Pain and physiotherapy clinics treat backs, hips and shoulders with magnetic pulses. Today a therapist holds the applicator through the whole session: the arm tires and the dose wanders. They need a pulsed magnetic therapy robot, a wheeled cabinet whose robot arm holds a coil head against a patient on a couch and moves it over the painful area.

One person wheels it from room to room, parks it beside a couch and sets the treatment while standing. It must serve a couch on either side without being turned round. After an emergency stop or a power cut nothing may fall on the patient, who must be freed by hand. Rooms are at 10 to 30 °C, and surfaces are wiped with disinfectant.

It is a middle-priced clinic machine: cost matters, but not above safety. The maker assembles and tests medical devices. Its suppliers cover electronics, sheet metal, forging, casting, machining, extrusion, composites, plastics, printing and finishing.

| Target | Value |
|---|---|
| Yearly volume | 150 |
| Arm payload, with head and carried lines | 3 kg |
| Reach of the face beyond the cart's side | 300 mm, at 650 to 950 mm above the floor |
| Tilt of the head | 20° any way |
| Field at the face | at least 0.8 T, in bursts of 25 pulses a second |
| Surface on the patient (IEC 60601-1) | at most 43 °C |
| Force on the patient | at most 60 N |
| Parked size | 600 mm wide, 950 mm long |
| Mass | at most 80 kg |
| Push when moved by hand | 200 N |
| Mains | 100 to 240 V, 2000 W |
| Stability (IEC 60601-1) | 10° slope; side push of 15% of the weight |
| Tool mount | ISO 9409-1-50-4-M6 |

## Design

## What the couch asks of the arm

The cart is 536 mm wide over its wheel domes, so 300 mm beyond its side is 568 mm from an arm axis on the centreline. The head's face lies 234 mm below the wrist's pitch axis. With the shoulder at 995 mm, a patient at 950 mm and the head tilted 20°, that axis is about 660 mm from the shoulder. Two 300 mm links would fall short. I take 400 and 380 mm.

| Layout | Verdict |
|---|---|
| Balanced arm set by hand | Few drives, but it cannot move over an area |
| Lifting column, two level links, two tilts | Saves one drive, but puts a guide with 300 mm of stroke on the deck, to be wiped and guarded |
| Six turning axes | Chosen: closed joints, free tilt, folds over the deck |

The arm stands near the middle of the deck. On one edge it would need less reach, but would serve one couch only.

## Torque in slim joints

The payload alone puts 3 × 9.81 × 0.78 = 23 N m on the shoulder. With the links, joints and a margin for the head, I estimate 73 N m. Side-mounted gearmotors would widen every joint. Each joint therefore has a frameless motor, a 100:1 strain wave reducer with crossed rollers, a spring brake and two encoders round a hollow shaft.

| Joints | Estimated need, N m | Reducer, lasting / peak | Motor × 100 × 0.7 | Bearing's tilting limit |
|---|---|---|---|---|
| Base, shoulder | 73 | 75 / 110 | 88 | 156 |
| Elbow | 31 | 34 / 57 | 35 | 91 |
| Three wrist axes | 6 | 7.7 / 19 | 17.5 | 41 |

On a level floor the base axis is vertical, so 73 N m tilts its bearing and does not load its motor. A 50 N push at 660 mm adds 33 N m, still under 156. The drives limit the current to protect the reducers.

The upper arm is about 72 mm across at its waist with 4 mm walls, a section modulus near 13,800 mm³. There 73 N m gives about 5 MPa, so casting sets the wall, not stress.

## Pulse lines that cannot go through the arm

The wrist's cable tubes have a bore of 8.4 mm. That passes 48 V power and a CAN pair, but not two 7.2 mm pulse leads and two 6 mm coolant tubes. Those run outside in one 20 mm hose, from the rear cover through a ring on the forearm to the head.

## A hot coil against skin

The coil has 15.5 turns of 1 × 12.7 mm copper strip. An 80 µF capacitor at 1.5 kV could give 1500 × √(80/8) = 4.7 kA without losses; I count on 4 kA. At a mean radius of 21.7 mm, and 16.4 mm from the strip's middle to the face, this gives μ₀NIR²/2(R² + z²)^1.5 = 0.9 T.

The average loss is estimated at 250 W. A closed head with about 0.08 m² of skin sheds only 0.08 × 10 × 15 = 12 W to still air, and vents would let disinfectant in. So the coil is liquid cooled: 0.6 l/min warms by 250 / (0.01 × 4190) = 6 K.

Coolant and high voltage must stay apart. The coil is potted in an alumina cup and the coolant runs outside it, in a PPSU jacket. Below that, 2.5 mm of foam and a 1.5 mm ABS face shield the patient. The coil lies 10 mm above the skin; more insulation would cost field.

## A frame with open sides

Both side panels come off for service, so a load-bearing sheet shell would lose its walls. I use a welded frame instead: a 4.76 mm base plate, 25.4 mm square tubes, two shelves and a 9.53 mm arm plate. An overturning moment of 106 N m over uprights 155 mm apart is 342 N in each, or 2.5 MPa. The arm's flange passes through the top cover, so no plastic carries it.

The front wheels' treads reach 191 mm from the middle. The castors stand at 153 mm, on legs bolted to the rear uprights. The wheel domes end at the panels' lower edge, 77 mm above the floor. A 125 mm wheel cannot roll up a sill as high as its axle, 62.5 mm, so no dome strikes a sill that the wheels can climb; domes that hung to 8 mm would, and could tip the cart. Tank, pump and radiator sit on the base plate; charger and capacitor are on the lower shelf.

## Tooling for 150 sets a year

| Pieces | Material | Process, and what it asks |
|---|---|---|
| Five arm links | Aluminium A356 | Sand cast round one core, then machined: 4 mm walls, 2 mm of stock; die-casting tools would serve too few |
| Flanges, motor cases | Aluminium 6061-T6 | Turned, drilled in jigs |
| Rotor shafts | 42CrMo4 | Turned, seats ground |
| Caps, lids, hose ring, coil carrier, drip cup | PA12 | Powder printed, no tools |
| Five cabinet covers | ABS V0, 3 mm | Thermoformed and routed: even wall, draft, no bosses |
| Head shells, wheel domes | ABS V0 | Injection moulded: draft; grooves, wells and thick edges that a formed sheet cannot have |
| Coil core and jacket | PPSU | Turned |
| Frame | Steel S235, DC01 | Laser cut, folded, sawn, welded |
| Handle; legs; axle | 6063-T6; 6061-T6; stainless 303 | Bent; milled; turned |

Motors, reducers, brakes, supplies, charger, pump, wheels and sensors are bought.

## Stops, leaks and freeing the patient

The stop button, an open side panel, an unplugged hose, a hot coil, hot coolant, a leak or lost flow opens a two-channel relay. Two contactors in series then cut the arm's 48 V and the charger's mains, and the brakes close.

The stop button stands past the screen, toward the handle, 357 mm from the base axis. The shoulder sweeps 220 mm round that axis and would cover a button on the deck beside the arm. A limit in the controller is no remedy, as a stop must also work when the controller fails.

A small 24 V battery can open only the brakes of base and wrist pitch; the other coils need 36 V. Shoulder and elbow stay held while the head is tipped and swung away by hand.

The hose socket's coolant tails sit in a cup that drains past the live parts to a leak probe. A second probe watches a sealed well in the head.

## Assembly and service

The frame is welded and coated, then fitted with wheels, legs, shelves' units and wiring. Joint modules are built and their encoders zeroed on the bench, and the arm is joined link by link. Radial screws under a silicone band hold each seam from shoulder to wrist pitch, so the arm parts there once a bus plug is pulled. The finished arm is lowered into the base flange and screwed on from below. Side panels go on last: they hook in at the top, snap on to four studs and lock with two screws. The head's outer shell comes off with two screws.

## Check against the brief

| Target | Result |
|---|---|
| 150 a year | Processes suit it; the moulds' share is not costed |
| 3 kg payload | To be tested: 73 of 75 N m at the shoulder |
| Reach | Met: 568 mm needed, 660 mm allowed by the controller |
| 20° tilt | To be tested, lowest couch first |
| 0.8 T, 25 a second | To be tested: 0.9 T worked out; the charger gives 1200 W for about 33 J lost a pulse |
| 43 °C | To be tested: 41 °C estimated with coolant at 50 °C |
| 60 N | To be tested: the arm is set to yield above 50 N |
| 600 × 950 mm | Met: 536 × about 850 mm with the hose |
| 80 kg | About 70 kg estimated; to be weighed |
| 200 N push | Met: about 52 MPa in the handle at its screws, where 6063-T6 yields at 170, and 20 MPa in a front upright, where S235 yields at 235 |
| 2000 W | To be tested: (1200 + 384 + 90) / 0.9 = 1860 W |
| 10° slope | To be tested: 11.8° estimated in the treatment pose |
| Side push | Missed: about 90 N estimated at the worst place, against 0.15 × 70 × 9.81 = 103 N |
| Tool mount | Met: four M6 on a 50 mm circle, 31.5 mm pilot, 6 mm pin |
| Nothing falls, freed by hand | To be tested: brakes hold 130 N m at the shoulder for 73, and 60 at the elbow for 31; the hand force through the 100:1 reducers must be worked out first |
| Rooms at 10 to 30 °C | Not shown: the heat of cabinet and coolant must be worked out at 30 °C |
| Disinfectant | To be tested on ABS, paint and seam bands; if drips through the cabinet's vents reach live parts, the vents need baffles |

The side push is the price of a narrow cart. It carries a warning against pushing and leaning, and is moved with the arm folded. That does not make it safe beside a patient: before release front wheels and castors must both stand further apart, within the 600 mm allowed, until the tipping edge lies at least 26% further from the centre of gravity (1.1 × 103 / 90, as the 90 N is an estimate), and a push test must confirm it. This costs new legs, axle and domes and other cut-outs in the side and rear covers, and the arm then needs up to 600 mm of its 660.

Other weak spots:
- The shoulder has 3% of torque in hand, on an estimate. If the weighed arm needs more than 75 N m, it must be lightened or get a larger reducer.
- Brakes can hold 130 N m at base and shoulder, 60 at the elbow and 32 in the wrist, above the reducers' peaks, so stop torques must be measured, and weaker brake springs fitted wherever they exceed what the reducer's maker allows in a stop.
- Reducer flanges are made to drawing, which ties us to a supplier.
- How high a sill the wheels and castors can climb is to be tested; higher ones need a ramp.
- The elbow can still come down on the stop button, with the upper arm 14° below level toward the handle. Whether it then presses the button or shields it from a hand is to be tested; if it shields it, a second button in series must stand where the arm cannot cover both.

The model does not yet include the wider stance of front wheels and castors.

design.py (build123d, millimetres) builds the pieces and their assembly, and ends with product, the parts list, where each made piece names the folder of its shop programs. Its other words: bodies: what moves as one, the first standing still; joins: how the copies of a body hold; joints: a tree, each at 0 in the pose drawn; couples: gears, screws, belts and cables; rolls: how it runs on the floor; cables: drawn only; order: each copy with the way it comes from, and how far; show: about six seconds of the product at work; along: threaded on before the wire is fixed; yearly: how many are made in a year; spec: the ratings, loads, sizes and flows of such a product; drives: what moves each axis; tools: tool points with their payload. Part 1 of 5:

FILE: design.py
"""Pulsed magnetic therapy robot: a six-axis arm with a liquid-cooled coil head, on a wheeled cabinet.

+x is the handle end, z is up, and the arm's first axis stands at x = y = 0.
"""

import functools
import math
from collections import defaultdict, namedtuple
from types import SimpleNamespace as Sizes

from build123d import *


# ---------------------------------------------------------------- arm: axes
DECK = 900
SHOULDER_Z = 995
UPPER_ARM = 400  # J2 to J3
FOREARM = 380  # J3 to J5
UPPER_LEAN = 20  # forward of upright
FOREARM_DROP = 18.5  # under level, toward the rear
BASE_Z = 928  # lower end of the base housing
UPPER_Y = 74  # inner ends of the upper arm's barrels
FOREARM_Y = 26  # J4
ROLL_SEAM = 100  # J3 to the end of the elbow housing
WRIST_Y = 46  # inner end of the forearm's barrel
HEAD_Y = 102  # J6
WRIST_DROP = 47  # J5 to the lower end of the wrist housing
SEAM = 2  # between the ends of two links

# ---------------------------------------------------------------- arm: joint modules
# z = 0 is the reducer's seat on the motor case, and +z points to the output.
RATIO = 100
OUTPUT_RISE = 7  # output face beyond the end of its link
COLLAR = 1.3  # of an output flange, in the seam
SPIGOT = 12  # of an output flange, in the next link
FLANGE_FLOOR = 4.5
FIT = 0.1  # play of a pilot
BEARING_GRIP, SLIP = 0.01, 0.03  # a ground seat: over size in a bearing (k5), under size where it slides on
SHAFT_FLAT = 0.6  # on both ends of a rotor shaft
BOND = 0.05  # room for retaining compound
LEAD_IN = 0.5
SHIELD_T = 3.5  # the front bearing's shield lies in the motor case and centres the reducer
# The reducer's grease is shut in: a lip seal in the shield runs on the shaft, another in the wave generator runs on the cable tube, and an O-ring lies under the reducer's flange.
SEAL_GAP, TUBE_SEAL_W = 0.5, 3  # beside a lip seal; width of the one on the tube
CASE_CORD, CASE_GROOVE = 1.5, (2.1, 1.15)  # that O-ring, and its groove's width and depth: squeezed by 23%
TUBE_HEAD, RING_STEP, RING_T, RING_HUB = (2, 1.5), 0.6, 1.8, 4  # a cable tube's head (over its diameter; thick), the step that its encoder ring stops on, that ring and its hub
CASE_PIN = (3, 12)  # clocks reducer, motor case and link
OUTPUT_PIN = 8  # length of the dowel that clocks a flange: one half is pressed into it, the other slides into the reducer's output
KEYED = 10  # one screw of a seam is so far off its pitch, and the link goes on in one position only
BRAKE_T = 12.5
POST = 20  # standoffs under a drive board
BOARD_T = 1.6
CAP_POST = 8  # standoffs over it
POST_ANGLES = (60, 180, 300)
# A cable clamp stands on two of these standoffs and holds the bus in the middle of the tube's mouth, so that the bus twists inside the tube and not at its plug.
CLAMP_ANGLES, CLAMP_FOOT, CLAMP_ARM = POST_ANGLES[::2], 1.5, 4
CLAMP_D, CLAMP_SLIT, CLAMP_NOSE, CLAMP_TIE_AT = 7.8, 2.2, 3, 3.9  # its collar, which reaches so far below the board's top; the height of the tie
BRAKE_ANGLES = (0, 120, 240)
LEADS_ANGLE, BRAKE_LEADS_ANGLE = 150, 166
# Keyed plugs, each drawn in one piece with its socket: length, width and mated height
PLUGS = {"Bus plug": ((7, 9.5, 17.5), "latching plug and board socket Micro-Fit 3.0, 2 x 2 poles, 8.5 A"),
         "Wrist bus plug": ((6, 5, 9.5), "keyed plug and board socket DF11, 2 x 2 poles, 2 A"),
         "Large motor plug": ((11.8, 8.5, 16.5), "latching plug and board socket VH, 3 poles, 10 A"),
         "Small motor plug": ((9.9, 5.8, 9.8), "keyed plug and board socket XH, 3 poles, 3 A"),
         "Brake plug": ((5.9, 4.5, 8), "keyed plug and board socket PH, 2 poles, 2 A")}
MOTOR_PINS = (3.96, 1.7)  # pitch and hole of a VH socket
Plug = namedtuple("Plug", "name x y angle")  # on a drive board, whose +x lies under the high side of its cap
HEAVY = dict(rear="large", bearing=(20, 32, 7), shaft_seal=(26, 4), tube_seal=20, shaft_bore=15.5, nose=19, tube=(14, 0.8), bush=(16, 8), floor=9.5, brake_d=56, brake_pcd=49, post_pcd=63,
             post_screw=3, stud=6, board_d=71, ring_d=34, leads_r=25, leads_d=6, lead_d=1.8, leads_notch=(31, 7), bus_notch=(34, 10), bolts=12, spare=3, out_n=8, dowel=4, hub_d=28,
             plugs={"in": Plug("Bus plug", 24, 11.5, 0), "on": Plug("Bus plug", 24, -11.5, 0), "wrist": Plug("Wrist bus plug", 18, 0, 90),
                    "motor": Plug("Large motor plug", -14, -21, 90), "brake": Plug("Brake plug", -17, -8, 0)})
LIGHT = dict(rear="small", bearing=(15, 24, 5), shaft_seal=(21, 3), tube_seal=14, shaft_bore=10.6, nose=14, tube=(10, 0.8), bush=(11, 6), floor=7.5, brake_d=39, brake_pcd=33, post_pcd=47,
             post_screw=2.5, stud=4, board_d=54, ring_d=26, leads_r=19, leads_d=4.5, lead_d=1.3, leads_notch=(23, 5), bus_notch=(26.5, 7), bolts=8, spare=4, out_n=6, dowel=3, hub_d=21,
             plugs={"in": Plug("Wrist bus plug", 17, 9, 0), "on": Plug("Wrist bus plug", 17, -9, 0), "motor": Plug("Small motor plug", -11.5, -16, 90), "brake": Plug("Brake plug", -11.5, -6.5, 0)})
# tube: diameter and wall; bush and shaft_seal: outside and length; tube_seal: outside; a notch in the board's edge: radius of its round end, and width
SIZE_25 = Sizes(name="25", gear_d=85, gear_flange=7, high=28, flange_d=102, case_flange=6, pcd=94, screw=4, long=20, short=12, case_d=77, out_d=63, out_pcd=46, out_screw=5,
                out_length=12, spigot_d=92, collar_d=101, radial=4, radial_at=[22.5 + 45 * k - KEYED * (k == 1) for k in range(8)], motor=(70, 18, 28, 51, 40), rim=1.5, stack_z=-10,
                bus="Large", bus_w=5.6, brake="Large", **HEAVY)
SIZE_20 = Sizes(name="20", gear_d=70, gear_flange=6, high=24, flange_d=83, case_flange=5, pcd=77, screw=3, long=16, short=10, case_d=70, out_d=54, out_pcd=40, out_screw=4,
                out_length=12, spigot_d=76, collar_d=85, radial=4, radial_at=[45 + KEYED, 90, 135, 225, 270, 315], motor=(60, 10, 19, 43, 33), rim=1.4, stack_z=-10,
                bus="Elbow", bus_w=4.6, brake="Elbow", **HEAVY)
SIZE_14 = Sizes(name="14", gear_d=52, gear_flange=6, high=17, flange_d=66, case_flange=5, pcd=60, screw=3, long=16, short=10, case_d=54, out_d=42, out_pcd=24, out_screw=3,
                out_length=10, spigot_d=60, collar_d=67, radial=3, radial_at=[30 + 60 * k - KEYED * (k == 1) for k in range(6)], motor=(50, 8, 16, 35, 26), rim=1.2, stack_z=-9,
                bus="Small", bus_w=4.6, brake="Small", **LIGHT)
# motor: outside, stack, length over the windings, stator bore, rotor bore; every "spare"-th bolt only ties the reducer to the case; bus_w: over the cores that pass its tube

# ---------------------------------------------------------------- arm: castings and caps
CAST_WALL = 4
CAST_STOCK = 2  # on each machined face
CAST_PLAY = 1.2  # beside a face that stays as cast
CORE_PRINT, CORE_R = 25, 2
LEDGE = 12  # the ring that a module is bolted to
BAND_T, BAND_STRETCH = 1, 4  # its stretch in per cent
RUN_OUT = 11  # a machined end clears this much more than its diameter
# A barrel: diameter, its output end to the cap's seat and to the top of the lid, the tilt of both, and its module.
BASE_BARREL = Sizes(name="Base", d=110, seat=112, seat_tilt=16, top=136, tilt=9, size=SIZE_25)
SHOULDER_BARREL = Sizes(name="Shoulder", d=110, seat=115, seat_tilt=11, top=132, tilt=9, size=SIZE_25)
ELBOW_BARREL = Sizes(name="Elbow", d=90, seat=99, seat_tilt=9, top=116, tilt=9, size=SIZE_20)
PITCH_BARREL = Sizes(name="Wrist", d=72, seat=78, seat_tilt=9, top=94, tilt=9, size=SIZE_14)
TOOL_BARREL = Sizes(name="Tool joint", d=72, seat=81, seat_tilt=9, top=96, tilt=9, size=SIZE_14)
BASE_STUB_D, ELBOW_D, ROLL_D, WRIST_STUB_D = 102, 86, 72, 68
BLEND = 5
CAP_WALL = 2.5
LID_H = 6
FINGER_W, FINGER_T, BARB = 9, 1, 0.6  # three fingers hold a lid, which a suction cup lifts off
TRIM_H = 5
TRIM_OUT, TRIM_IN = 0.92, 0.8  # of the barrel's diameter
# Rows of a limb: along it, from y, to y, height.
UPPER_ROWS = [(0, 88, 186, 100), (57, 86, 189, 100), (114, 88, 183, 93), (171, 91, 171, 79), (229, 93, 165, 72), (286, 92, 166, 75), (343, 89, 168, 80), (400, 88, 166, 80)]
UPPER_LINES, LINE_DEPTH = (80, 330), 0.6  # two seams round the upper arm; it is one casting, and they are V-grooves
FOREARM_ROWS = [(102, -10, 62, 72), (158, -7, 57, 64), (213, -5, 51, 57), (269, -10, 46, 58), (324, -22, 42, 63), (380, -27, 38, 64)]
# Sections round the elbow: x and y inside the bend, x and y outside it, height.
ELBOW_ROWS = [(43, 74, -43, 74, 86), (43, 69, -43, 55, 86), (43.5, 66, -39, 32, 86), (45, 64.5, -27, 11, 85), (48, 64, -8, -4, 84), (54, 64, 16, -12, 82), (63, 64, 41, -14, 80),
              (75, 63.5, 63, -13, 77), (88, 63, 83, -11.5, 74.5), (102, 62, 102, -10, 72)]
GUIDE_AT, GUIDE_W, GUIDE_T, GUIDE_REACH = 213, 7, 5, 58  # the hose ring on the forearm; reach: from J4 to its far side

# ---------------------------------------------------------------- arm: base flange and tool flange
FLANGE_D, FLANGE_TOP, FLANGE_NECK_D, FLANGE_FOOT_D = 140, 920, 99, 139
FLANGE_PCD, FLANGE_POCKET, FLANGE_POCKET_D = 125, 9, 15  # four M8, whose heads pass the base housing
FLANGE_WEB, FLANGE_BORE = 7, 62
TOOL_D, TOOL_LENGTH = 72, 18
ISO_PCD, ISO_PILOT, ISO_PILOT_DEPTH, ISO_PIN = 50, 31.5, 6, 6  # ISO 9409-1-50-4-M6

# ---------------------------------------------------------------- head: z = 0 is the tool flange's face
HEAD_WALL, DRAFT = 3, 1
HEAD_FILLET = HEAD_WALL / 2  # in the chin's inside corners
NECK_BORE, RANGER_WINDOW = TOOL_D + 2.6, 12  # round the tool flange, and under the distance sensor
# Rows of the bulb: height, radius, and how far its nose stands out toward the forearm.
HEAD_ROWS = [(-122, 65, 45), (-100, 75, 35), (-77, 79, 30), (-55, 75, 27), (-32, 62, 17), (-10, 47, 3), (13, 40, 0)]
HEAD_LOW, HEAD_LOW_D, HEAD_MOUTH = -133, 112, 104
MOUTH_GAP = 0.8  # to the collar's shoulder, which clears the vestiges of the shells' gates
HEAD_FACE = -169
SENSOR_D, SENSOR_H, SENSOR_PCD, SENSOR_WEB = 63, 18, 40, 8
HEAD_COLLAR_D, HEAD_NECK_D, HEAD_RIM_D, HEAD_RIM_H, FACE_D = 112, 100, 108, 6, 90
CARRIER_T, CARRIER_D, CARRIER_WALL, CARRIER_WINDOW, FOOT_R, FOOT_T = 5, 84, 3, 40, 46.5, 3.5
COLLAR_TOP, COLLAR_BORE, RIM_THREAD, RIM_PITCH = -108, 85, 96, 1.5  # the rim screws into the collar and holds the coil's cartridge
RIM_LOCK_ANGLE, RIM_LOCK_Z, RIM_LOCK = 225, -146, (4, 8)  # a set screw keeps the rim from being turned without a key
FACE_T, FACE_FOAM = 1.5, 2.5  # the face that lies on the patient, and the hard foam that keeps it under 41 C with coolant of 50 C behind it
JACKET_D, JACKET_BORE, JACKET_FLOOR, JACKET_STEP, JACKET_TOP = 94, 85, 3, -143, -122
CORE_TOP, CORE_ROOF, CORE_SPIGOT, PLUG_PLAY = -117, -144, 8, 0.4  # the play lets the warm core grow in the cup
POTTING_WAYS = [(25, 135, 6), (34, 0, 3)]  # radius, angle and diameter: the resin is drawn in at the first by a vacuum at the second, and cured at 60 C
CUP_D, CUP_WALL, CUP_H, PAD_T = 83, 1.5, 24, 0.3  # a seamless ceramic cup and an insulating pad part the winding from the coolant
LINER_T = 1.5  # soft foam on the cup's wall takes up the 0.1 by which the hot potting outgrows the ceramic
SEAL_D, SEAL_CORD, GROOVE_DEPTH, GROOVE_W = 89, 2, 1.6, 2.7  # the cartridge's three O-rings are squeezed by 20%
SEALS = {"Jacket seal": (SEAL_D, -128.2), "Cup seal": (CUP_D - 2 * CUP_WALL, -141.7)}  # the bore that each seals, and the foot of its groove
WATER_GAP, WATER_WAY, PORT_R = 1.2, 3.5, 30  # the coolant runs down one side of the cup, across under it, and up the other
STRIP, COIL_R, COIL_PITCH, COIL_HALF_TURNS = (1, 12.7), 12, 1.25, 31  # a flat spiral of 8 uH
TAPE_W = 14  # aramid paper fills the gap between its turns, and stands above them
PIN_D, PIN_FLAT, PIN_PROUD, PROBE_R, FITTING_H = 6.35, 1.6, 12, 25, 17
# Core and collar make a sealed well of 45 ml round the coolant's fittings. A probe in it stops pump and pulses, and each terminal stands in a tube that is higher than the well
TERMINAL_TUBE, TERMINAL_SEAT, SOCKET_TOP, LEAK_AT = (16, 12, 26), 5, 9, (-8, -8)  # outside, bore and height; its depth in the core; a socket's end over its pin; the probe
STUD_SENSOR = (10, 10, 6)  # a leak probe or thermostat: diameter, height and its stud M4
SLEEVE_AT, SLEEVE_LEAN, SLEEVE_D, SLEEVE_LENGTH = (0, 63, -27), 28, 29, 130
SLEEVE_NECK_D, SLEEVE_TAIL_D, TIE_AT = 25, 23, -7  # the shells squeeze its neck, and a tie draws its tail on to the hose
SLEEVE_BOSS, SLEEVE_SEAT_D = 12, SLEEVE_NECK_D - 0.8  # the top of the shells' boss along the sleeve, and its bore
RANGER_Y, RANGER, RANGER_RIB = -80, (18, 16, 24), (1.2, 3, 3)  # distance sensor in the nose, and the ribs of its pocket: thin end, thick end and height
TONGUE, TONGUE_SPANS = (1.7, 2.85, 2), [(-1, -115, 5), (1, -115, -58)]  # on the shells' seam: from and to under the skin, and its height; side, from and to
COVER_SCREWS, COVER_SEAT, COVER_FLOOR = [(-24, -72), (24, -72)], 56, 2.5  # the outer shell is screwed to the carrier: y and z, and how far out
HOSE_D, PULSE_CORE = 20, 7.2
# The hose as it hangs: from the plug to the ring on the forearm, and from there to the head.
HOSE_LOOP = [("cart", (-280, 35, 652)), ("cart", (-335, 38, 630)), ("cart", (-366, 40, 690)), ("cart", (-364, 42, 760)), ("cart", (-338, 40, 818)), ("cart", (-280, 38, 853)), ("cart", (-205, 45, 892)),
             ("base", (-150, 70, 950)), ("upper arm", (-75, 112, 1050)), ("upper arm", (-20, 132, 1133)), ("upper arm", (25, 142, 1222)), ("upper arm", (52, 148, 1295)), ("upper arm", (60, 118, 1350)),
             ("forearm", (15, 82, 1332))]
HOSE_REACH = [("forearm", (-140, 78, 1282)), ("forearm", (-180, 120, 1290)), ("head", (-203, 165, 1310)), ("head", (-216, 205, 1330)), ("head", (-222, 238, 1322))]

# ---------------------------------------------------------------- cabinet: covers
SKIN = 3  # formed ABS
PANEL_GAP = 0.8
HEM_Z = 78  # lower edge of the white panels
RIM_X, RIM_Z, RIM_SLOPE = -90, 897, 15  # the panels' upper edge falls from here toward the front
RIM_Y = 195
CEMENT = 0.18  # bond line under a dome
PANEL_FOOT = RIM_Y - 1.5  # a side panel ends on this plane
FIELD_Y, FIELD_TOP, FIELD_CORNER = 248, 701, 70  # the flat vent field; its top at x = 0
ROLL_X = -15  # where the field starts to curve in
BELLY_X, BELLY_Z, BELLY_ABOVE, BELLY_BELOW = -148, 520, 1800, 1650  # the side panel's rear edge and its radii
SEAM_X, SEAM_Y, SEAM_LEAN, FACET = 308, 204.5, 0.6, 15.6  # between side and front panel; y at the hem; angles
SIDE_INWARD = (1, -3.1, -0.4)  # outer to inner face of a side panel
FRONT_TIP = [(78, 437), (440, 433), (802, 419)]  # z, x
FRONT_PLAN = [(0, 1), (0.39, 0.915), (0.72, 0.755), (0.93, 0.48), (1, 0)]  # shares of depth and half width
ARCH = [(0, 143), (60, 139), (110, 126), (145, 104), (168, HEM_Z - 2)]  # y, z of the front panel's lower edge
STAR_ARM, STAR_W = 7, 2.4
VENT_X, VENT_Z, VENT_PITCH_X, VENT_PITCH_Z, VENT_RISE = 114, 166, 19.6, 21.4, 6.5
VENT_ROWS = [(0, 21), (0, 22), (0, 22), (0, 22), (0, 22), (1, 21)]  # each column's first row and count
FRONT_VENT_Z, FRONT_VENT_PITCH, FRONT_VENTS = 226, (19.4, 20.4), (8, 4)
DECK_X, SCREEN_SLOPE = 85, 10  # the deck breaks into the screen's slope
DECK_LINE = (80, 1.2, 0.5)  # a seam across the deck: its x, width and depth; the cover is one piece, and it is a groove
TOP_LOW = [(330, 194), (412, 191), (457, 177), (495, 147), (520, 94), (528, 0)]  # the top cover's plan on the rim, and TOP_RISE above it
TOP_HIGH = [(300, 166), (370, 161), (410, 146), (442, 118), (462, 70), (468, 0)]
TOP_RISE, TOP_EDGE = 80, 4.5
SCREEN_AT, SCREEN, SCREEN_CORNER, SCREEN_BODY = 146, (208, 296, 1.2), 20, (182, 268, 16)  # its middle, down the slope
BUTTON_X, BUTTON_Y, BUTTON_HOLE = 53, 120, 22.3  # the power button, on the deck
STOP_AT = 276  # the stop button, down the slope: past the screen, and out of the shoulder's sweep
BACK_FOOT, BACK_LEAN, BACK_Y, BACK_DRAFT, BACK_EDGE = (-44, 76), 3.3, 190, 3, 20  # the rear cover's rim, half width and edge radius
BACK_CROWN, BACK_SLOPE, BACK_RADIUS = (-202, 476), 8, 600
BACK_TOP, BACK_KNEE, BACK_HEEL, BACK_CORNER = 893, 198, -133, 3.3
DOME_AT, DOME_YAW, DOME_R, DOME_H, DOME_RIM = (283, 195, 117), 20, 109, 67, 4.5
DOME_COVE, DOME_TOE, COVE_SPAN = 11, 1, 112  # its blend into the panels: width, edge, and degrees to each side of the top, where it has run out
HANDLE_X, HANDLE_Z, HANDLE, HANDLE_EDGE, HANDLE_END = 464, 704, (12.7, 31.75), 3, 12
HANDLE_BOW, HANDLE_FLAT, HANDLE_CORNER, HANDLE_TAIL = (450, 10), 30, (125, 68), 40  # radius and angle; lengths
HANDLE_POST = (25.4, 19.05)
SOCKET_Y, SOCKET_Z, SOCKET, SOCKET_BODY, SOCKET_HOLES = 35, 772, (96, 56, 4), (68, 34), (82, 42)
RELEASE_Y, RELEASE_HOLE = -60, 22.5  # the brake release button, beside the hose socket
LEG_NOTCH = (46, 9.7)  # width and corner; open below, so that the rear cover comes off over legs and castors
SERVICE_Z, SERVICE, SERVICE_WINDOW, SERVICE_HOLES = 280, (110, 140), (76, 106), (94, 124)
INLET, INLET_Y, BREAKER, BREAKER_Y = (24.5, 32.5), -25, (30, 22), 25  # cut-outs; IEC 60320 C20

# ---------------------------------------------------------------- cabinet: frame and wheels
PLATE_Z, PLATE_T = 85, 4.76
PLATE_TOP = PLATE_Z + PLATE_T
PLATE_PLAN = [(-100, 168), (-30, 168), (-16, 236), (152, 236), (190, 224), (190, 139), (300, 139), (330, 126), (386, 126)]
AIR_NOTCH = [(126, 236), (126, 211), (10, 211), (10, 236)]  # on the left, under the air duct
CHIN_ANGLE, CHIN = 50, [(126, 0), (126, 18), (95, 44), (45, 56)]  # the plate's lip in the front panel's arch
TUBE, TUBE_WALL = 25.4, 1.5
CRUSH_SLEEVES = {8: (14.287, 2.8, 14.5), 6: (9.525, 1.5, 9.6)}  # welded through an upright, by screw, and dressed flush: diameter, wall and hole
UPRIGHT_X, UPRIGHT_Y, FRONT_UPRIGHT_X, FRONT_UPRIGHT_TOP = (-60, 95), 121, 372, 735
ARM_PLATE_TOP, ARM_PLATE_T, ARM_PLATE_X, ARM_PLATE_Y = 885, 9.53, (-76, 111), 148
ARM_PLATE_WINDOW, BUTTON_WAY_D = (56, 110), 36
SHEET = 1.52
SHELF_Z = {"Lower shelf": 390, "Upper shelf": 640}
SHELF_Y, SHELF_X, SHELF_LIP, SHELF_SCREW = 175, (-85, 265), 32, 20
LANES = {"mains": (-115, -78), "signal": (-98, 78), "pulse": (-148, -25), "upper wet": (-141, 35), "lower wet": (-148, 78)}  # grommets in the shelves; the coolant has its own
SHELF_WAYS = {"Lower shelf": ("mains", "signal", "lower wet"), "Upper shelf": ("mains", "signal", "pulse", "upper wet")}
# The coolant's tails are the socket's lowest contacts. A cup encloses them, and drains through a sleeve round both tubes, past all live parts, on to a leak probe on the base plate.
TAILS, DRIP_CUP, DRIP_W, DRIP_WALL = (-22, 6), [(-10, -14), (-10, -38), (-22, -48), (-48, -48), (-48, -22), (-34, -14)], 28, 2  # in the socket's frame: x and y of a tail; x and z of the cup's side
SPOUT, SPOUT_AT, DRIP_YOKE = (18, 14.5), (-62, -35), (11, 54)  # outside and bore; x and z of its end; the strap under the socket's lower nuts
DRAIN_D, DRAIN_END = 21, (-85, 62, 160)
WAY_GROMMET, STUD_GROMMET = (40, 32, 48, 2.2), (10, 7, 14, 2)  # hole, bore, flange and its thickness
POST_D, POST_PILOT = 19.05, 3.4  # ABS posts, cemented into the covers
SIDE_POST_X, FACET_POST_X, FRONT_POST, BACK_SCREW_Y = -4, 250, 25, 95
DECK_POSTS, SCREEN_POST = [(x, s * y) for x, y in ((-55, 85), (20, 120), (60, 86)) for s in (-1, 1)], (360, 62)
# A side panel is hooked up into a rail by three pins, swung in on to four ball studs, and locked by two screws from below. Its top comes free only when its foot is out.
BALL_D, BALL_THREAD, LOCK_X, LOCK_Y, LOCK_BLOCK = 8.6, 10, (-5, 141), 226, 30
HOOKS, HOOK_Y, HOOK_DEPTH, HOOK_POST_Y = (100, 225, 350), 179, 34.5, 169  # the pins along the rim; their posts' axes under it, and inner ends
HOOK_PIN, HOOK_SEAT, HOOK_WINDOW, DOOR_SWING = (6, 20), 12, (14, 6.8), 5
HOOK_RAIL_T, HOOK_RAIL_DEPTH, HOOK_RAIL_Y, HOOK_TAB = 2.28, 22, (160, 188), 30  # its top under the rim; its tabs are welded to the uprights
# A steel angle backs each seam between the front and a side panel, and the front panel is screwed to both shelves beside it.
SEAM_RAIL, SEAM_RAIL_LENGTH, SEAM_RAIL_PLAY, SEAM_RAIL_SCREW = (19.05, 3.175), 520, 1.8, 12  # leg and wall; length; behind the panels; from its corner
EAR_LIP, EDGE_LIP, TAB_LIP, EDGE_STATION = 20, 36, 26, 2  # widths and depth of the shelves' lips for that angle and for those screws, which lie so many twelfths of the way to the panel's middle
DOOR_SENSOR, DOOR_SENSOR_Y, DOOR_SENSOR_HOLES, DOOR_TAG = (30, 24, 26), 156, (18, 0), (20, 6)  # it stands on the upper shelf, 3 from a coded tag on the panel
# The wheels stand as far out as the panels and domes allow. The controller keeps the head's face within 660 of the first axis, and the arm gives way to more than 50 N on the head.
# The castors' track is too narrow for a side push of 15% of the weight with the arm out: the cart carries the warning of IEC 60601-1 against pushing and leaning, which is printed and left off.
WHEEL_D, WHEEL_W, WHEEL_HUB, AXLE_D, AXLE_BAR, WHEEL_X, WHEEL_Y = 125, 50, 60, 20, 22.225, 260, 139  # y: the hub's inner end
HANGER_T, HANGER_W, WASHER = 9.53, 60, (28, 8.4, 2.5)
EARTH_POINTS, ARM_PLATE_EARTHS, FLANGE_EARTH, SERVICE_EARTH = [(-70, 0), (-70, 30)], {"arm plate": (0, 95), "hose": (-62, 22)}, (0, 49), (-26, 3)  # the first is the mains earth's alone
LUG_T, LUG_LENGTH, TOOTHED_WASHER = 0.8, 18, {5: (10, 5.3, 0.6), 6: (11, 6.4, 0.7)}
LEG_W, LEG_X, LEG_LOW, LEG_TIP, LEG_TOP, LEG_ROOT = 38.1, -260, 104, 146, 198, -160
LEG_BOLTS = (120, 180)  # z; the leg stands clear above the weld at the upright's foot
CASTOR_X, CASTOR_D, CASTOR_W, CASTOR_TRAIL, CASTOR_STEM = -232, 70, 24, 32, 20
RADIATOR_AT, RADIATOR, FAN, FAN_HOLES = (68, 193), (124, 32, 268), (120, 25), 105
HOT_END = 42  # where the coolant's cut-out stands on the radiator, by its inlet
DUCT, DUCT_WINDOW = (116, 264, 30), (96, 222)  # leads the warm air from the radiator to the left vents and the floor
CONTROL_BOARD_AT, CONTROL_BOARD, CONTROL_POST = (15, 95), (96, 72), 10
CONTROL_PLUGS = {"supply": (-41, 12), "bus": (-41, -12), "pump": (-24, 30), "fans": (-4, 30), "tank": (20, 30), "charger": (41, -14), "head": (0, -30)}
FIBRE_AT = (37, 12)  # the transmitter that fires the thyristor
STUD_H, SUCTION_Z = 16, 30  # the tank feeds the pump from near its floor, so the pump is always flooded
# Terminal studs and hose tails: the face of its unit that each stands on, and how far across
STUDS = {"Pulse capacitor": {"plus": ("top", 20), "minus": ("top", -20)}, "Tank": {"return": ("top", -20), "outlet": ("front", 40)}, "Pump": {"outlet": ("top", 20), "inlet": ("back", 0)}}

# Bought units: level, place, turn, size, tapped holes underneath, grams, what it is, and the places of further copies
Unit = namedtuple("Unit", "level at turned size holes grams bought finish more", defaults=((),))
UNITS = {
    "Arm supply": Unit("Upper shelf", (235, 72), 180, (225, 124, 41), (150, 50), 980, "enclosed medical power supply 100 to 240 V, 48 V 600 W, 12.5 A, with terminal cover, 225 x 124 x 41", "aluminium"),
    "Logic supply": Unit("Upper shelf", (235, -68), 180, (215, 115, 30), (150, 50), 660, "enclosed medical power supply 100 to 240 V, 24 V 200 W, 8.8 A, with terminal cover, 215 x 115 x 30", "aluminium"),
    "Computer": Unit("Upper shelf", (18, -54), 180, (124, 96, 45), (96, 70), 750, "fanless box computer 24 V 25 W", "black paint"),
    "Arm controller": Unit("Upper shelf", (18, 54), 180, (124, 96, 50), (96, 70), 700, "six-axis motion controller, CAN with 120 ohm terminator, with brake chopper and 8 A bus fuse, 24 V 10 W", "dark grey paint"),
    "Safety relay": Unit("Upper shelf", (18, -140), 180, (100, 45, 90), (70, 0), 260, "two-channel safety relay 24 V 3 W, with feedback loop and manual reset", "yellow plastic"),
    "Contactor": Unit("Upper shelf", (-13, 140), 180, (58, 45, 85), (40, 0), 380, "safety contactor, four closing poles 25 A and two mirror contacts, coil 24 V 3 W, terminals IP20", "grey plastic", [(50, 140)]),
    "Inrush limiter": Unit("Upper shelf", (175, 153), 180, (90, 32, 60), (70, 0), 140, "DC inrush current limiter 48 V 16 A, 10 ohm, bridged after 0.1 s", "grey plastic"),
    "Braking resistor": Unit("Upper shelf", (-88, 0), 90, (90, 30, 20), (70, 0), 110, "aluminium-housed braking resistor 10 ohm 100 W", "aluminium"),
    "Charger": Unit("Lower shelf", (232, -80), 180, (220, 125, 100), (180, 90), 3600, "capacitor charger 100 to 240 V, 1.5 kV 1200 W, with dump relay and a control port isolated to 5 kV", "zinc steel"),
    "Reversal diode": Unit("Lower shelf", (170, 6), 180, (92, 25, 30), (72, 0), 120, "fast high-voltage diode module 4 kV, 5 A mean, 200 A surge, insulated base", "black plastic"),
    "Thyristor stack": Unit("Lower shelf", (215, 80), 180, (160, 100, 95), (120, 70), 1900, "thyristor and diode module 2.2 kV 6 kA pulse, on its heat sink", "aluminium"),
    "Snubber": Unit("Lower shelf", (175, 150), 180, (70, 36, 40), (50, 0), 180, "RC snubber module 0.47 uF and 10 ohm, 2.5 kV, 50 W", "aluminium"),
    "Trigger unit": Unit("Lower shelf", (328, 70), 90, (70, 46, 36), (50, 0), 120, "thyristor trigger unit, fibre input, 2 A gate pulse, supply 24 V 3 W isolated to 6 kV", "grey plastic"),
    "Pulse capacitor": Unit("Lower shelf", (15, -40), 180, (116, 116, 150), (90, 90), 2400, "film pulse capacitor 80 uF 1.8 kV, with bleed resistor", "aluminium"),
    "Charge resistor": Unit("Lower shelf", (17, -138), 0, (120, 50, 40), (90, 0), 450, "aluminium-housed wire-wound pulse resistor 100 ohm 200 W, 2.5 kV", "aluminium"),
    "Leak relay": Unit("Lower shelf", (15, 152), 180, (80, 30, 60), (60, 0), 130, "conductive leak relay for two probes, two contacts that open on a leak, 24 V 1 W", "grey plastic"),
    "Mains filter": Unit("Lower shelf", (-115, 0), 90, (85, 50, 40), (60, 0), 300, "medical mains filter 250 V 20 A, terminals IP20", "zinc steel"),
    "Tank": Unit("Base plate", (250, 0), 180, (150, 130, 130), (110, 90), 2100, "coolant tank 2 l, filled, with level and temperature sensors and a flow switch", "white plastic"),
    "Pump": Unit("Base plate", (70, -40), 180, (110, 65, 70), (80, 44), 650, "magnet-coupled coolant pump 24 V 20 W", "black plastic"),
    "Release battery": Unit("Base plate", (40, -172), 180, (100, 56, 105), (70, 0), 1400, "sealed lead buffer battery 24 V 1.2 Ah, with charger, 2 A fuse and 20 s timer", "dark grey paint"),
}


# ================================================================ features
UP = (Align.CENTER, Align.CENTER, Align.MIN)
DOWN = (Align.CENTER, Align.CENTER, Align.MAX)
PITCH = {2.5: 0.45, 3: 0.5, 4: 0.7, 5: 0.8, 6: 1, 8: 1.25, 10: 1.5, 12: 1.75}
CLEAR = {2.5: 2.9, 3: 3.4, 4: 4.5, 5: 5.5, 6: 6.6, 8: 9}
SUNK_HEAD = {3: 6.72, 4: 8.96, 6: 13.44}  # ISO 10642
Bore = namedtuple("Bore", "at along d depth tap tap_depth sink reamed", defaults=(0, 0, 0, False))


def sin(angle):
    return math.sin(math.radians(angle))


def cos(angle):
    return math.cos(math.radians(angle))


def tan(angle):
    return math.tan(math.radians(angle))


def polar(radius, angle, z=0.0):
    return Vector(radius * cos(angle), radius * sin(angle), z)


def mirrored(point):
    return Vector(point.X, -point.Y, point.Z)


def around(count, start=0.0):
    return [start + 360 * k / count for k in range(count)]


def tapped(at, along, size, length, through=False):
    """A tapped hole; a blind one is drilled three pitches deeper than its thread."""
    return Bore(Vector(at), Vector(along), round(size - PITCH[size] + 0.001, 2 if size < 3 else 1), length + 3 * PITCH[size], size, length + 2 * PITCH[size] * through)


def drill(bores):
    """Cuts the holes, with their drill points and countersinks, into the part being built."""
    tools = []
    for b in bores:
        r, mouth = b.d / 2, (b.tap or b.d) / 2
        rim = [(b.sink / 2, -0.5), (b.sink / 2, 0), (mouth, b.sink / 2 - mouth)] if b.sink else [(mouth, -0.5)]
        thread = [(mouth, b.tap_depth), (r, b.tap_depth)] if b.tap else []
        outline = Wire.make_polygon([(x, 0, z) for x, z in [(0, -0.5), *rim, *thread, (r, b.depth), (0, b.depth + r / tan(59))]])
        tools.append(Solid.revolve(Face(outline), 360, Axis.Z).moved(Plane(b.at, z_dir=b.along).location))
    add(tools, mode=Mode.SUBTRACT)


def turn(outline, mode=Mode.ADD, at=Location(), radius=0):
    """Revolves an outline of (diameter, z) about z, into the part being built; radius rounds its corners."""
    section = Face(Wire.make_polygon([(d / 2, 0, z) for d, z in outline]))
    if radius:
        section = section.fillet_2d(radius, [v for v in section.vertices() if v.X > 0])
    add(Solid.revolve(section, 360, Axis.Z).moved(at), mode=mode)


def sleeve(outside, bore, low, high):
    return [(bore, low), (outside, low), (outside, high), (bore, high)]


def oval(centre, across, width, height):
    """An upright oval section."""
    points = [Vector(centre) + Vector(across) * width / 2 * cos(t) + Vector(0, 0, height / 2 * sin(t)) for t in around(16)]
    return Wire([Edge.make_spline(points, periodic=True, parameters=list(range(17)))])


def limb(rows, wall=0.0):
    return Solid.make_loft([oval((x, (y0 + y1) / 2, 0), (0, 1, 0), y1 - y0 - 2 * wall, height - 2 * wall) for x, y0, y1, height in rows])


# ================================================================ joint modules
def levels(s):
    """Heights along a module's axis."""
    _, stack, length, _, _ = s.motor
    floor = s.stack_z - (stack + length) / 2 - 1.5
    back = floor - s.floor
    spigot, face = s.shaft_seal[1] - SEAL_GAP, -2 * SEAL_GAP
    return Sizes(output=s.high + OUTPUT_RISE, tube_seal=s.high - 7.4, tip=min(15, s.high - 8), hub=spigot + SEAL_GAP, spigot=spigot, face=face, front=face - s.bearing[2],
                 shoulder=s.stack_z - stack, floor=floor, rear=floor - s.bearing[2], back=back, brake=back - BRAKE_T, shaft_end=back - BRAKE_T - 2.7, rings=back - POST + 2.5, board=back - POST, board_top=back - POST - BOARD_T, tube_end=back - POST - BOARD_T - 1)


def bolt_angles(s, into_link):
    return [a for k, a in enumerate(around(s.bolts)) if bool(k % s.spare) == into_link]


def output_angles(s):
    return around(s.out_n, 180 / s.out_n)


def dowel_r(s):
    return s.out_d / 2 - 4.5 if s.rear == "small" else s.out_pcd / 2


def case_pin(s, z=0.0):
    return polar(s.pcd / 2, 180 / s.bolts, z)


def make_reducer_housing(s):
    with BuildPart() as housing:
        hub, recess = s.hub_d + 0.8, levels(s).spigot + FIT
        turn([(hub, recess), (s.out_d, recess), (s.out_d, LEAD_IN), (s.out_d + 1, 0), (s.flange_d - 0.5, 0), (s.flange_d - 0.5, s.gear_flange), (s.gear_d, s.gear_flange),
              (s.gear_d, s.high - 0.8), (s.gear_d - 1.6, s.high), (s.out_d + 0.8, s.high), (s.out_d + 0.8, s.high - 7.4), (hub, s.high - 7.4)])
        with PolarLocations(s.pcd / 2, s.bolts):
            Cylinder(CLEAR[s.screw] / 2, s.gear_flange, align=UP, mode=Mode.SUBTRACT)
        with Locations(case_pin(s)):
            Cylinder((CASE_PIN[0] + FIT) / 2, s.gear_flange, align=UP, mode=Mode.SUBTRACT)
    return housing.part


def make_reducer_output(s):
    top, head, low, recess = levels(s).output, s.tube[0] + TUBE_HEAD[0] + 2 * FIT, s.high - 7, s.tube_seal + 4.8
    with BuildPart() as output:
        turn([(s.tube[0], low + TUBE_SEAL_W), (recess, low + TUBE_SEAL_W), (recess, low), (s.out_d - FIT, low), (s.out_d - FIT, top - LEAD_IN), (s.out_d - 1, top), (head, top),
              (head, top - TUBE_HEAD[1]), (s.tube[0], top - TUBE_HEAD[1])])
        with Locations([polar(s.out_pcd / 2, a, top) for a in output_angles(s)]):
            Cylinder(s.out_screw / 2, 11, align=DOWN, mode=Mode.SUBTRACT)
        with Locations((dowel_r(s), 0, top)):
            Cylinder((s.dowel + FIT) / 2, OUTPUT_PIN / 2 + LEAD_IN, align=DOWN, mode=Mode.SUBTRACT)
    return output.part


def abutment(s):
    """The diameter of a shoulder that touches a bearing's inner ring only."""
    return s.bearing[0] + 2.6


def make_wave_generator(s):
    """It slides on to the shaft's nose as far as the flat's shoulder, and has the tube's seal in its own nose."""
    z, nose = levels(s), s.tube_seal + 4
    top, seat = z.tube_seal + TUBE_SEAL_W, [(s.tube_seal, z.tube_seal), (s.nose, z.tube_seal)] * (s.tube_seal > s.nose)
    with BuildPart() as hub:
        turn([(s.nose + 1, z.hub), (s.hub_d, z.hub), (s.hub_d, z.tube_seal), (nose, z.tube_seal), (nose, top), (s.tube_seal + 0.6, top), (s.tube_seal, top - 0.3), *seat, (s.nose, z.hub + LEAD_IN)])
        beyond_flat(s, shaft_flats(s)[0][0], z.tip, FIT)
    return hub.part


def make_lip_seal(shaft, outside, width):
    """Its lip faces the grease, at +z, and is drawn as it sits on the shaft."""
    room = outside - shaft
    section = [(0.9, 0), (1, 0.1), (1, 0.9), (0.9, 1), (0.68, 1), (0.68, 0.3), (0.45, 0.3), (0.3, 0.95), (0.15, 0.95), (0, 0.75), (0.2, 0.25), (0.25, 0)]
    with BuildPart() as seal:
        turn([(shaft + a * room, b * width) for a, b in section])
    return seal.part


def shield_outline(s):
    z, c, rim, seat, spigot, seal = levels(s), LEAD_IN, s.motor[0] + 2 - BOND, s.bearing[1], s.out_d - BOND, s.shaft_seal[0]
    groove, floor = s.motor[0] + 2 - 2 * CASE_GROOVE[0], -CASE_GROOVE[1]
    return [(seal + 0.6, z.spigot), (spigot - 2 * c, z.spigot), (spigot, z.spigot - c), (spigot, 0), (groove, 0), (groove, floor), (rim, floor), (rim, 0.3 - SHIELD_T), (rim - 0.6, -SHIELD_T),
            (seat + 5, -SHIELD_T), (seat + 5, z.front), (seat + 2 * c, z.front), (seat, z.front + c), (seat, z.face + FIT), (seal, z.face + FIT), (seal, z.spigot - 0.3)]


def make_bearing_shield(s):
    with BuildPart() as shield:
        turn(shield_outline(s))
    return shield.part


def make_stator(s):
    outside, stack, length, gap, _ = s.motor
    head, coil = (length - stack) / 2, outside - 2 * s.rim - 2
    with BuildPart() as stator:
        turn([(gap, 0), (outside, 0), (outside, stack), (gap, stack)])
        with PolarLocations((coil + gap) / 4, 18):  # end windings
            with Locations((0, 0, -head)):
                Box((coil - gap) / 2 - 1.2, gap * 0.16, length, align=UP)
    return stator.part


def make_rotor(s):
    with BuildPart() as rotor:
        turn(sleeve(s.motor[3] - 1.2, s.motor[4], 0, s.motor[1]))
    return rotor.part


def case_outline(s):
    z, c, stator, seat = levels(s), LEAD_IN, s.motor[0] + BOND, s.bearing[1]
    pilot, room, lip = s.motor[0] + 2, s.motor[0] - 2 * s.rim, seat - 3
    return [(pilot + 2 * c, 0), (s.flange_d - FIT, 0), (s.flange_d - FIT, c - s.case_flange), (s.flange_d - FIT - 2 * c, -s.case_flange), (s.case_d, -s.case_flange),
            (s.case_d, z.back + c), (s.case_d - 2 * c, z.back), (lip, z.back), (lip, z.rear), (seat, z.rear), (seat, z.floor - c), (seat + 2 * c, z.floor),
            (room, z.floor), (room, z.shoulder), (stator, z.shoulder), (stator, -SHIELD_T - 0.3), (stator + 0.6, -SHIELD_T), (pilot, -SHIELD_T), (pilot, -c)]


def case_bores(s):
    back, up, down = levels(s).back, Vector(0, 0, 1), Vector(0, 0, -1)
    return [*(Bore(polar(s.pcd / 2, a), down, CLEAR[s.screw], s.case_flange + 0.2) for a in bolt_angles(s, True)),
            *(tapped(polar(s.pcd / 2, a), down, s.screw, s.case_flange, True) for a in bolt_angles(s, False)),
            *(tapped(polar(s.brake_pcd / 2, a, back), up, s.post_screw, s.floor, True) for a in BRAKE_ANGLES),
            *(tapped(polar(s.post_pcd / 2, a, back), up, s.post_screw, s.stud + 0.7) for a in POST_ANGLES),
            Bore(polar(s.leads_r, LEADS_ANGLE, back), up, s.leads_d, s.floor + 0.5), Bore(case_pin(s), down, CASE_PIN[0], s.case_flange + 1, reamed=True)]


def make_motor_case(s):
    with BuildPart() as case:
        turn(case_outline(s))
        drill(case_bores(s))
    return case.part


def shaft_seats(s):
    """Diameter, from and to, of the seats of wave generator, front bearing with lip seal, rotor, rear bearing and brake."""
    z, journal = levels(s), s.bearing[0] + BEARING_GRIP
    return [(s.nose - SLIP, z.hub, z.tip), (journal, z.front, z.hub), (s.motor[4] - BOND, z.shoulder, s.stack_z), (journal, z.rear, z.floor), (s.nose - SLIP, z.shaft_end, z.rear)]


def bush_seat(s):
    end = levels(s).shaft_end
    return s.bush[0], end, end + s.bush[1]


def shaft_outline(s, stock=0.0):
    c, cone, collar = 0.3 + stock / 2, (s.bearing[0] - s.nose) / 2, s.motor[4] + 3
    (nose, hub, tip), (journal, front, _), (rotor, low, high), (_, step, floor), (tail, end, _) = [(d + stock, a, b) for d, a, b in shaft_seats(s)]
    return [(s.shaft_bore, tip), (nose - 2 * c, tip), (nose, tip - c), (nose, hub - stock / 2), (journal, hub - cone - stock / 2), (journal, front), (abutment(s), front), (abutment(s), front - 1),
            (collar, front - 1), (collar, high), (rotor, high), (rotor, low + c), (rotor - 2 * c, low), (abutment(s), low), (abutment(s), floor), (journal, floor),
            (journal, step + cone + stock / 2), (tail, step + stock / 2), (tail, end + c), (tail - 2 * c, end), (s.shaft_bore, end)]


def shaft_flats(s):
    """From and to, of the flats that drive the wave generator and the brake's hub."""
    z = levels(s)
    return [(z.hub + 1, z.tip + 1), (z.shaft_end - 1, z.back)]


def beyond_flat(s, low, high, play=0.0):
    """Adds the land of a D-shaped bore, or, with no play, cuts the shaft's flat."""
    with BuildPart(mode=Mode.PRIVATE) as land:
        with Locations((s.nose / 2 - SHAFT_FLAT + play, 0, low)):
            Box(1, s.nose / 2, high - low, align=(Align.MIN, Align.CENTER, Align.MIN))
    add(land.part, mode=Mode.ADD if play else Mode.SUBTRACT)


def make_rotor_shaft(s):
    with BuildPart() as shaft:
        turn(shaft_outline(s))
        d, low, high = bush_seat(s)
        turn(sleeve(d, 0, low, high), Mode.SUBTRACT)
        for low, high in shaft_flats(s):
            beyond_flat(s, low, high)
    return shaft.part


def make_bearing_ring(s, inner):
    bore, outside, width = s.bearing
    split = bore + 0.32 * (outside - bore)
    with BuildPart() as ring:
        turn(sleeve(split, bore, 0, width) if inner else sleeve(outside, split + 0.1, 0, width))
    return ring.part


def make_brake(s):
    """Coil body, armature and plate; it hangs below z = 0."""
    with BuildPart() as brake:
        disc, hub = s.brake_pcd - 6, s.nose + 5.6
        turn([(hub, 0), (s.brake_d, 0), (s.brake_d, -BRAKE_T), (hub, -BRAKE_T), (hub, -4.3), (disc + 0.6, -4.3), (disc + 0.6, -1.7), (hub, -1.7)])
        with Locations([polar(s.brake_pcd / 2, a) for a in BRAKE_ANGLES]):
            Hole(CLEAR[s.post_screw] / 2)
        with Locations(Rot(0, 0, LEADS_ANGLE) * Pos(s.leads_r + 2, 0)):  # notch for the motor's leads
            Box(s.leads_d + 4, s.leads_d + 0.5, 2 * BRAKE_T, mode=Mode.SUBTRACT)
    return brake.part


def make_brake_disc(s):
    """Its hub stops on the rear bearing, and is the stop of the motor's encoder ring."""
    z, hub, end = levels(s), s.nose + 5, -BRAKE_T - 0.5
    with BuildPart() as disc:
        turn([(s.nose, z.rear - z.back), (abutment(s), z.rear - z.back), (abutment(s), -0.5), (hub, -0.5), (hub, -1.8), (s.brake_pcd - 6, -1.8), (s.brake_pcd - 6, -4.2), (hub, -4.2), (hub, end), (s.nose, end)])
        beyond_flat(s, end, -0.5, FIT)
    return disc.part


def make_motor_encoder(s):
    with BuildPart() as ring:
        turn([(s.nose, 0), (s.nose + 6, 0), (s.nose + 6, -0.6), (s.ring_d, -0.6), (s.ring_d, -4.5), (s.nose + 5, -4.5), (s.nose + 5, -2.2), (s.nose, -2.2)])
    return ring.part


def make_output_encoder(s):
    with BuildPart() as ring:
        bore, hub = s.tube[0] - RING_STEP, s.tube[0] + 1
        turn([(bore, -RING_HUB), (hub, -RING_HUB), (hub, 0), (s.nose + 4, 0), (s.nose + 4, RING_T), (bore, RING_T)])
    return ring.part


def make_encoder_reader(s):
    """Two read heads on one carrier, under the drive board."""
    with BuildPart() as reader:
        with Locations((0, -s.tube[0] / 2 - 1.5, 0)):
            Box(12, (s.ring_d - s.tube[0]) / 2 - 1.5, 2, align=(Align.CENTER, Align.MAX, Align.MIN))
    return reader.part


def cable_tube_outline(s):
    """Its head is shut in between the reducer's output and the flange; its far end runs in a bush in the rotor shaft."""
    z, (d, wall) = levels(s), s.tube
    bore, journal, seat, head = d - 2 * wall, d - BOND, d - RING_STEP - SLIP, d + TUBE_HEAD[0]
    return [(bore, z.tube_end), (seat - 0.3, z.tube_end), (seat, z.tube_end + 0.3), (seat, z.rings + RING_T), (journal, z.rings + RING_T), (journal, z.output - TUBE_HEAD[1]),
            (head, z.output - TUBE_HEAD[1]), (head, z.output), (bore, z.output)]


def make_cable_tube(s):
    with BuildPart() as tube:
        turn(cable_tube_outline(s))
    return tube.part


def make_tube_bush(s):
    with BuildPart() as bush:
        turn(sleeve(s.bush[0], s.tube[0], 0, s.bush[1]))
    return bush.part


def cable_way(s):
    return s.tube[0] + 1

def make_cable_bush(s):
    """Its two halves close round the bus and grip it as they go into a flange's bore; drawn closed, in one piece"""
    d, bore = cable_way(s), s.bus_w + FIT
    barbs = [(d - x, z - 1.2 * k) for k in (2, 1, 0) for x, z in ((0.8, -1.6), (0, -0.9), (0, -0.5), (0.8, -0.5))]  # 0.4 over size, drawn as pressed in
    with BuildPart() as bush:
        turn([(bore, 1 - FLANGE_FLOOR), (bore + 2, -FLANGE_FLOOR), (d - 0.8, -FLANGE_FLOOR), *barbs, (d - 0.8, 0), (d + 3, 0), (d + 3, 1), (bore + 2, 1), (bore, 0)])
    return bush.part


def make_cable_clamp(s):
    """z = 0 is the board's top. The cores go in through the collar's slit, and a tie draws it shut on them."""
    top, bore, pad = CAP_POST + CLAMP_FOOT, s.bus_w + FIT, s.post_screw + 4
    posts = [polar(s.post_pcd / 2, a) for a in CLAMP_ANGLES]
    with BuildPart() as clamp:
        with BuildSketch(Plane.XY.offset(top)):
            for a in CLAMP_ANGLES:
                Rectangle(s.post_pcd / 2, CLAMP_ARM, a, align=(Align.MIN, Align.CENTER))
            with Locations(posts):
                Circle(pad / 2)
        extrude(amount=-CLAMP_ARM)
        with Locations((0, 0, top)):
            Cylinder(CLAMP_D / 2, top + CLAMP_NOSE, align=DOWN)
        turn([(0, -CLAMP_NOSE), (bore + 0.5, -CLAMP_NOSE), (bore, 1 - CLAMP_NOSE), (bore, top - 1), (bore + 0.5, top), (0, top)], Mode.SUBTRACT)
        Box(CLAMP_D, CLAMP_SLIT, 4 * top, align=(Align.MAX, Align.CENTER, Align.CENTER), mode=Mode.SUBTRACT)
        with Locations(posts):
            Cylinder(pad / 2, CAP_POST, align=UP, mode=Mode.SUBTRACT)
            Hole(CLEAR[s.post_screw] / 2)
    return clamp.part


def board_notches(s):
    """Angle, radius and width of the ways past the board: for the leads of motor and brake, and for the bus."""
    return [(-LEADS_ANGLE, *s.leads_notch), (0, *s.bus_notch)]


def make_drive_board(s):
    with BuildPart() as board:
        with BuildSketch():
            Circle(s.board_d / 2)
            for angle, r, width in board_notches(s):
                with Locations(Rot(0, 0, angle) * Pos(r + 5, 0)):
                    SlotCenterToCenter(10, width, mode=Mode.SUBTRACT)
        extrude(amount=BOARD_T)
        Hole((cable_way(s) + 1) / 2)
        with Locations([polar(s.post_pcd / 2, a) for a in POST_ANGLES]):
            Hole((s.post_screw + 0.2) / 2)
        if s.rear == "large":  # the pins of the motor's socket
            with Locations(s.plugs["motor"][1:3]), GridLocations(0, MOTOR_PINS[0], 1, 3):
                Hole(MOTOR_PINS[1] / 2)
    return board.part


def make_plug(name):
    length, width, height = PLUGS[name][0]
    with BuildPart() as plug:
        Box(length, width, 0.6 * height, align=UP)
        with Locations((0, -0.6)):
            Box(length - 0.8, width - 1.6, height, align=UP)
        with Locations((0, width / 2 - 1)):  # key or latch
            Box(2, 1.6, 0.9 * height, align=UP)
    return plug.part


def flange_outline(s):
    """An output flange; z = 0 is the face that lies on the reducer's output."""
    low, c, spigot, pocket = SEAM - COLLAR - OUTPUT_RISE, LEAD_IN, s.spigot_d - FIT, 2 * dowel_r(s) + 14
    top = low + COLLAR + SPIGOT
    return [(s.out_d + 2 * c, low), (s.collar_d, low), (s.collar_d, low + COLLAR), (spigot, low + COLLAR), (spigot, top - c), (spigot - 2 * c, top), (pocket, top), (pocket, FLANGE_FLOOR),
            (cable_way(s), FLANGE_FLOOR), (cable_way(s), 0), (s.out_d, 0), (s.out_d, low + c)]


def output_bores(s, floor):
    """Bolt and dowel holes of whatever sits on a reducer's output at z = 0."""
    up = Vector(0, 0, 1)
    return [*(Bore(polar(s.out_pcd / 2, a), up, CLEAR[s.out_screw], floor + 0.3) for a in output_angles(s)), Bore(Vector(dowel_r(s), 0, 0), up, s.dowel, floor + 1, reamed=True)]


def flange_bores(s):
    z = SEAM + SPIGOT / 2 - OUTPUT_RISE
    return [*output_bores(s, FLANGE_FLOOR), *(tapped(polar(s.spigot_d / 2, a, z), -polar(1, a), s.radial, 1.5 * s.radial + 1.7) for a in s.radial_at)]


def make_output_flange(s):
    with BuildPart() as flange:
        turn(flange_outline(s))
        drill(flange_bores(s))
    return flange.part


BASE_OUTPUT_Z = BASE_Z - OUTPUT_RISE


def base_flange_outline():
    """Built as it stands, with z = 0 at the first joint's output."""
    s, c = SIZE_25, LEAD_IN
    foot, rim, top, neck = ARM_PLATE_TOP - BASE_OUTPUT_Z, DECK + 0.5 - BASE_OUTPUT_Z, FLANGE_TOP - BASE_OUTPUT_Z, OUTPUT_RISE - SEAM + COLLAR
    return [(s.out_d + 2 * c, neck), (FLANGE_NECK_D, neck), (FLANGE_NECK_D, top), (FLANGE_D - 3, top), (FLANGE_D, top - 1.5), (FLANGE_D, rim), (FLANGE_FOOT_D, rim), (FLANGE_FOOT_D, foot + c),
            (FLANGE_FOOT_D - 2 * c, foot), (FLANGE_BORE, foot), (FLANGE_BORE, -FLANGE_WEB), (cable_way(s), -FLANGE_WEB), (cable_way(s), 0), (s.out_d, 0), (s.out_d, neck - c)]


FLANGE_BOLTS = [polar(FLANGE_PCD / 2, a) for a in around(4, 45)]
FLANGE_DOWELS = [polar(FLANGE_PCD / 2, a) for a in around(2)]


def base_flange_bores():
    foot, flip = Vector(0, 0, ARM_PLATE_TOP - BASE_OUTPUT_Z), Rot(0, 0, 90) * Rot(180, 0, 0)
    return [*(b._replace(at=(flip * Pos(b.at)).position, along=-b.along) for b in output_bores(SIZE_25, FLANGE_WEB)),
            *(Bore(p + foot, Vector(0, 0, 1), CLEAR[8], FLANGE_TOP - FLANGE_POCKET - ARM_PLATE_TOP + 0.5) for p in FLANGE_BOLTS),
            *(Bore(p + foot, Vector(0, 0, 1), 6 + 2 * FIT, 10) for p in FLANGE_DOWELS), tapped(Vector(FLANGE_EARTH) + foot, (0, 0, 1), 5, 10)]


def make_base_flange():
    with BuildPart() as flange:
        turn(base_flange_outline())
        with BuildSketch(Plane.XY.offset(FLANGE_TOP - FLANGE_POCKET - BASE_OUTPUT_Z)):  # bolt pockets, open to the rim
            with PolarLocations(FLANGE_PCD / 2 + 10, 4, start_angle=45):
                SlotCenterToCenter(20, FLANGE_POCKET_D)
        extrude(amount=FLANGE_POCKET, mode=Mode.SUBTRACT)
        drill(base_flange_bores())
    return flange.part


TOOL_FACE = TOOL_LENGTH - OUTPUT_RISE  # beyond the last joint's output


def tool_flange_outline():
    s, c, low, floor = SIZE_14, LEAD_IN, SEAM - COLLAR - OUTPUT_RISE, TOOL_FACE - ISO_PILOT_DEPTH
    return [(s.out_d + 2 * c, low), (TOOL_D, low), (TOOL_D, TOOL_FACE - c), (TOOL_D - 2 * c, TOOL_FACE), (ISO_PILOT + 2 * c, TOOL_FACE), (ISO_PILOT, TOOL_FACE - c), (ISO_PILOT, floor),
            (cable_way(s), floor), (cable_way(s), 0), (s.out_d, 0), (s.out_d, low + c)]


def tool_flange_bores():
    *bolts, dowel = output_bores(SIZE_14, TOOL_FACE - ISO_PILOT_DEPTH)
    down = Vector(0, 0, -1)
    return [*bolts, dowel._replace(depth=4.8), *(tapped(polar(ISO_PCD / 2, a, TOOL_FACE), down, 6, 9.5) for a in around(4, 45)), Bore(polar(ISO_PCD / 2, 180, TOOL_FACE), down, ISO_PIN, 7, reamed=True)]


def make_tool_flange():
    with BuildPart() as flange:
        turn(tool_flange_outline())
        drill(tool_flange_bores())
    return flange.part


# ================================================================ links: sand castings, parted on z = 0
# A port is a machined end. Its frame stands on the finished face, with z pointing into the link.
Port = namedtuple("Port", "kind at d size")
Casting = namedtuple("Casting", "outside room ports")
TEE_END = Plane((0, 0, 0), (1, 0, 0), (0, 1, 0))
BASE_SOCKET = Plane((UPPER_Y - SEAM, SHOULDER_Z - BASE_Z, 0), (0, 1, 0), (-1, 0, 0))
SHOULDER_END = Plane((0, UPPER_Y, 0), (1, 0, 0), (0, 1, 0))
ELBOW_END = Plane((UPPER_ARM, UPPER_Y, 0), (-1, 0, 0), (0, 1, 0))
ELBOW_SOCKET = Plane((0, UPPER_Y - SEAM, 0), (1, 0, 0), (0, -1, 0))
ROLL_END = Plane((ROLL_SEAM, FOREARM_Y, 0), (0, 1, 0), (-1, 0, 0))
ROLL_SOCKET = Plane((ROLL_SEAM + SEAM, FOREARM_Y, 0), (0, 1, 0), (1, 0, 0))
PITCH_END = Plane((FOREARM, WRIST_Y, 0), (-1, 0, 0), (0, -1, 0))
WRIST_SOCKET = Plane((HEAD_Y - WRIST_Y - SEAM, WRIST_DROP, 0), (0, 1, 0), (-1, 0, 0))


def cap_seat(b):
    return Pos(0, 0, b.seat) * Rot(0, -b.seat_tilt, 0)


def seat_depth(s):
    return s.high + s.case_flange


def ledge_bore(s):
    return max(s.board_d, s.case_d) + 1


def barrel_ports(b, at):
    return [Port("module", at.location, b.d, b.size), Port("cap", at.location * cap_seat(b) * Rot(180, 0, 0), b.d, b.size)]


def barrel(b, at):
    """A barrel as cast. at: its output end, z toward the cap and x toward the limb."""
    with BuildPart() as body:
        with Locations((0, 0, -CAST_STOCK)):
            Cylinder(b.d / 2, b.top + 20, align=UP)
        split(bisect_by=Plane(cap_seat(b)).offset(CAST_STOCK), keep=Keep.BOTTOM)
    return body.part.solid().moved(at.location)


def module_core(s, room_d):
    """The core's outline through a module's seat and ledge."""
    bore, ledge, depth = s.flange_d - 2 * CAST_STOCK, ledge_bore(s) - 2 * CAST_STOCK, seat_depth(s) - CAST_STOCK
    end = depth + CAST_STOCK + LEDGE
    return [(0, -CORE_PRINT), (bore - 4, -CORE_PRINT), (bore, 2 - CORE_PRINT), (bore, depth - 1.5), (ledge, depth), (ledge, end), (room_d, end + (room_d - ledge) / 4)]


def barrel_room(b, at):
    room_d, far = b.d - 2 * CAST_WALL, b.seat + b.d / 2 * tan(b.seat_tilt) + CORE_PRINT
    with BuildPart() as room:
        turn([*module_core(b.size, room_d), (room_d, far - 2), (room_d - 4, far), (0, far)], at=at.location, radius=CORE_R)
    return room.part.solid()


def barrel_nose(b, at):
    """The closed part of a barrel, which a limb's hollow must leave standing."""
    return Solid.make_cylinder(b.d / 2 - 0.7, seat_depth(b.size) + LEDGE + 1 + CORE_PRINT, at.offset(-CORE_PRINT))


def socket_core(s, at, length):
    bore = s.spigot_d - 2 * CAST_STOCK
    with BuildPart() as core:
        turn([(0, -CORE_PRINT), (bore - 4, -CORE_PRINT), (bore, 2 - CORE_PRINT), (bore, length), (0, length)], at=at.location)
    return core.part.solid()


def blended(body, *barrels, radius=BLEND):
    """A limb and its barrels as one, with a blend where they meet."""
    with BuildPart() as link:
        add(body)
        for one in barrels:
            add(one)
            fillet([e for e in link.edges() if e.distance_to(body.shell()) < 0.01 and all(one.shell().distance_to(e @ t) < 0.01 and body.shell().distance_to(e @ t) < 0.01 for t in (0.2, 0.7))], radius)
    return link.part.solid()
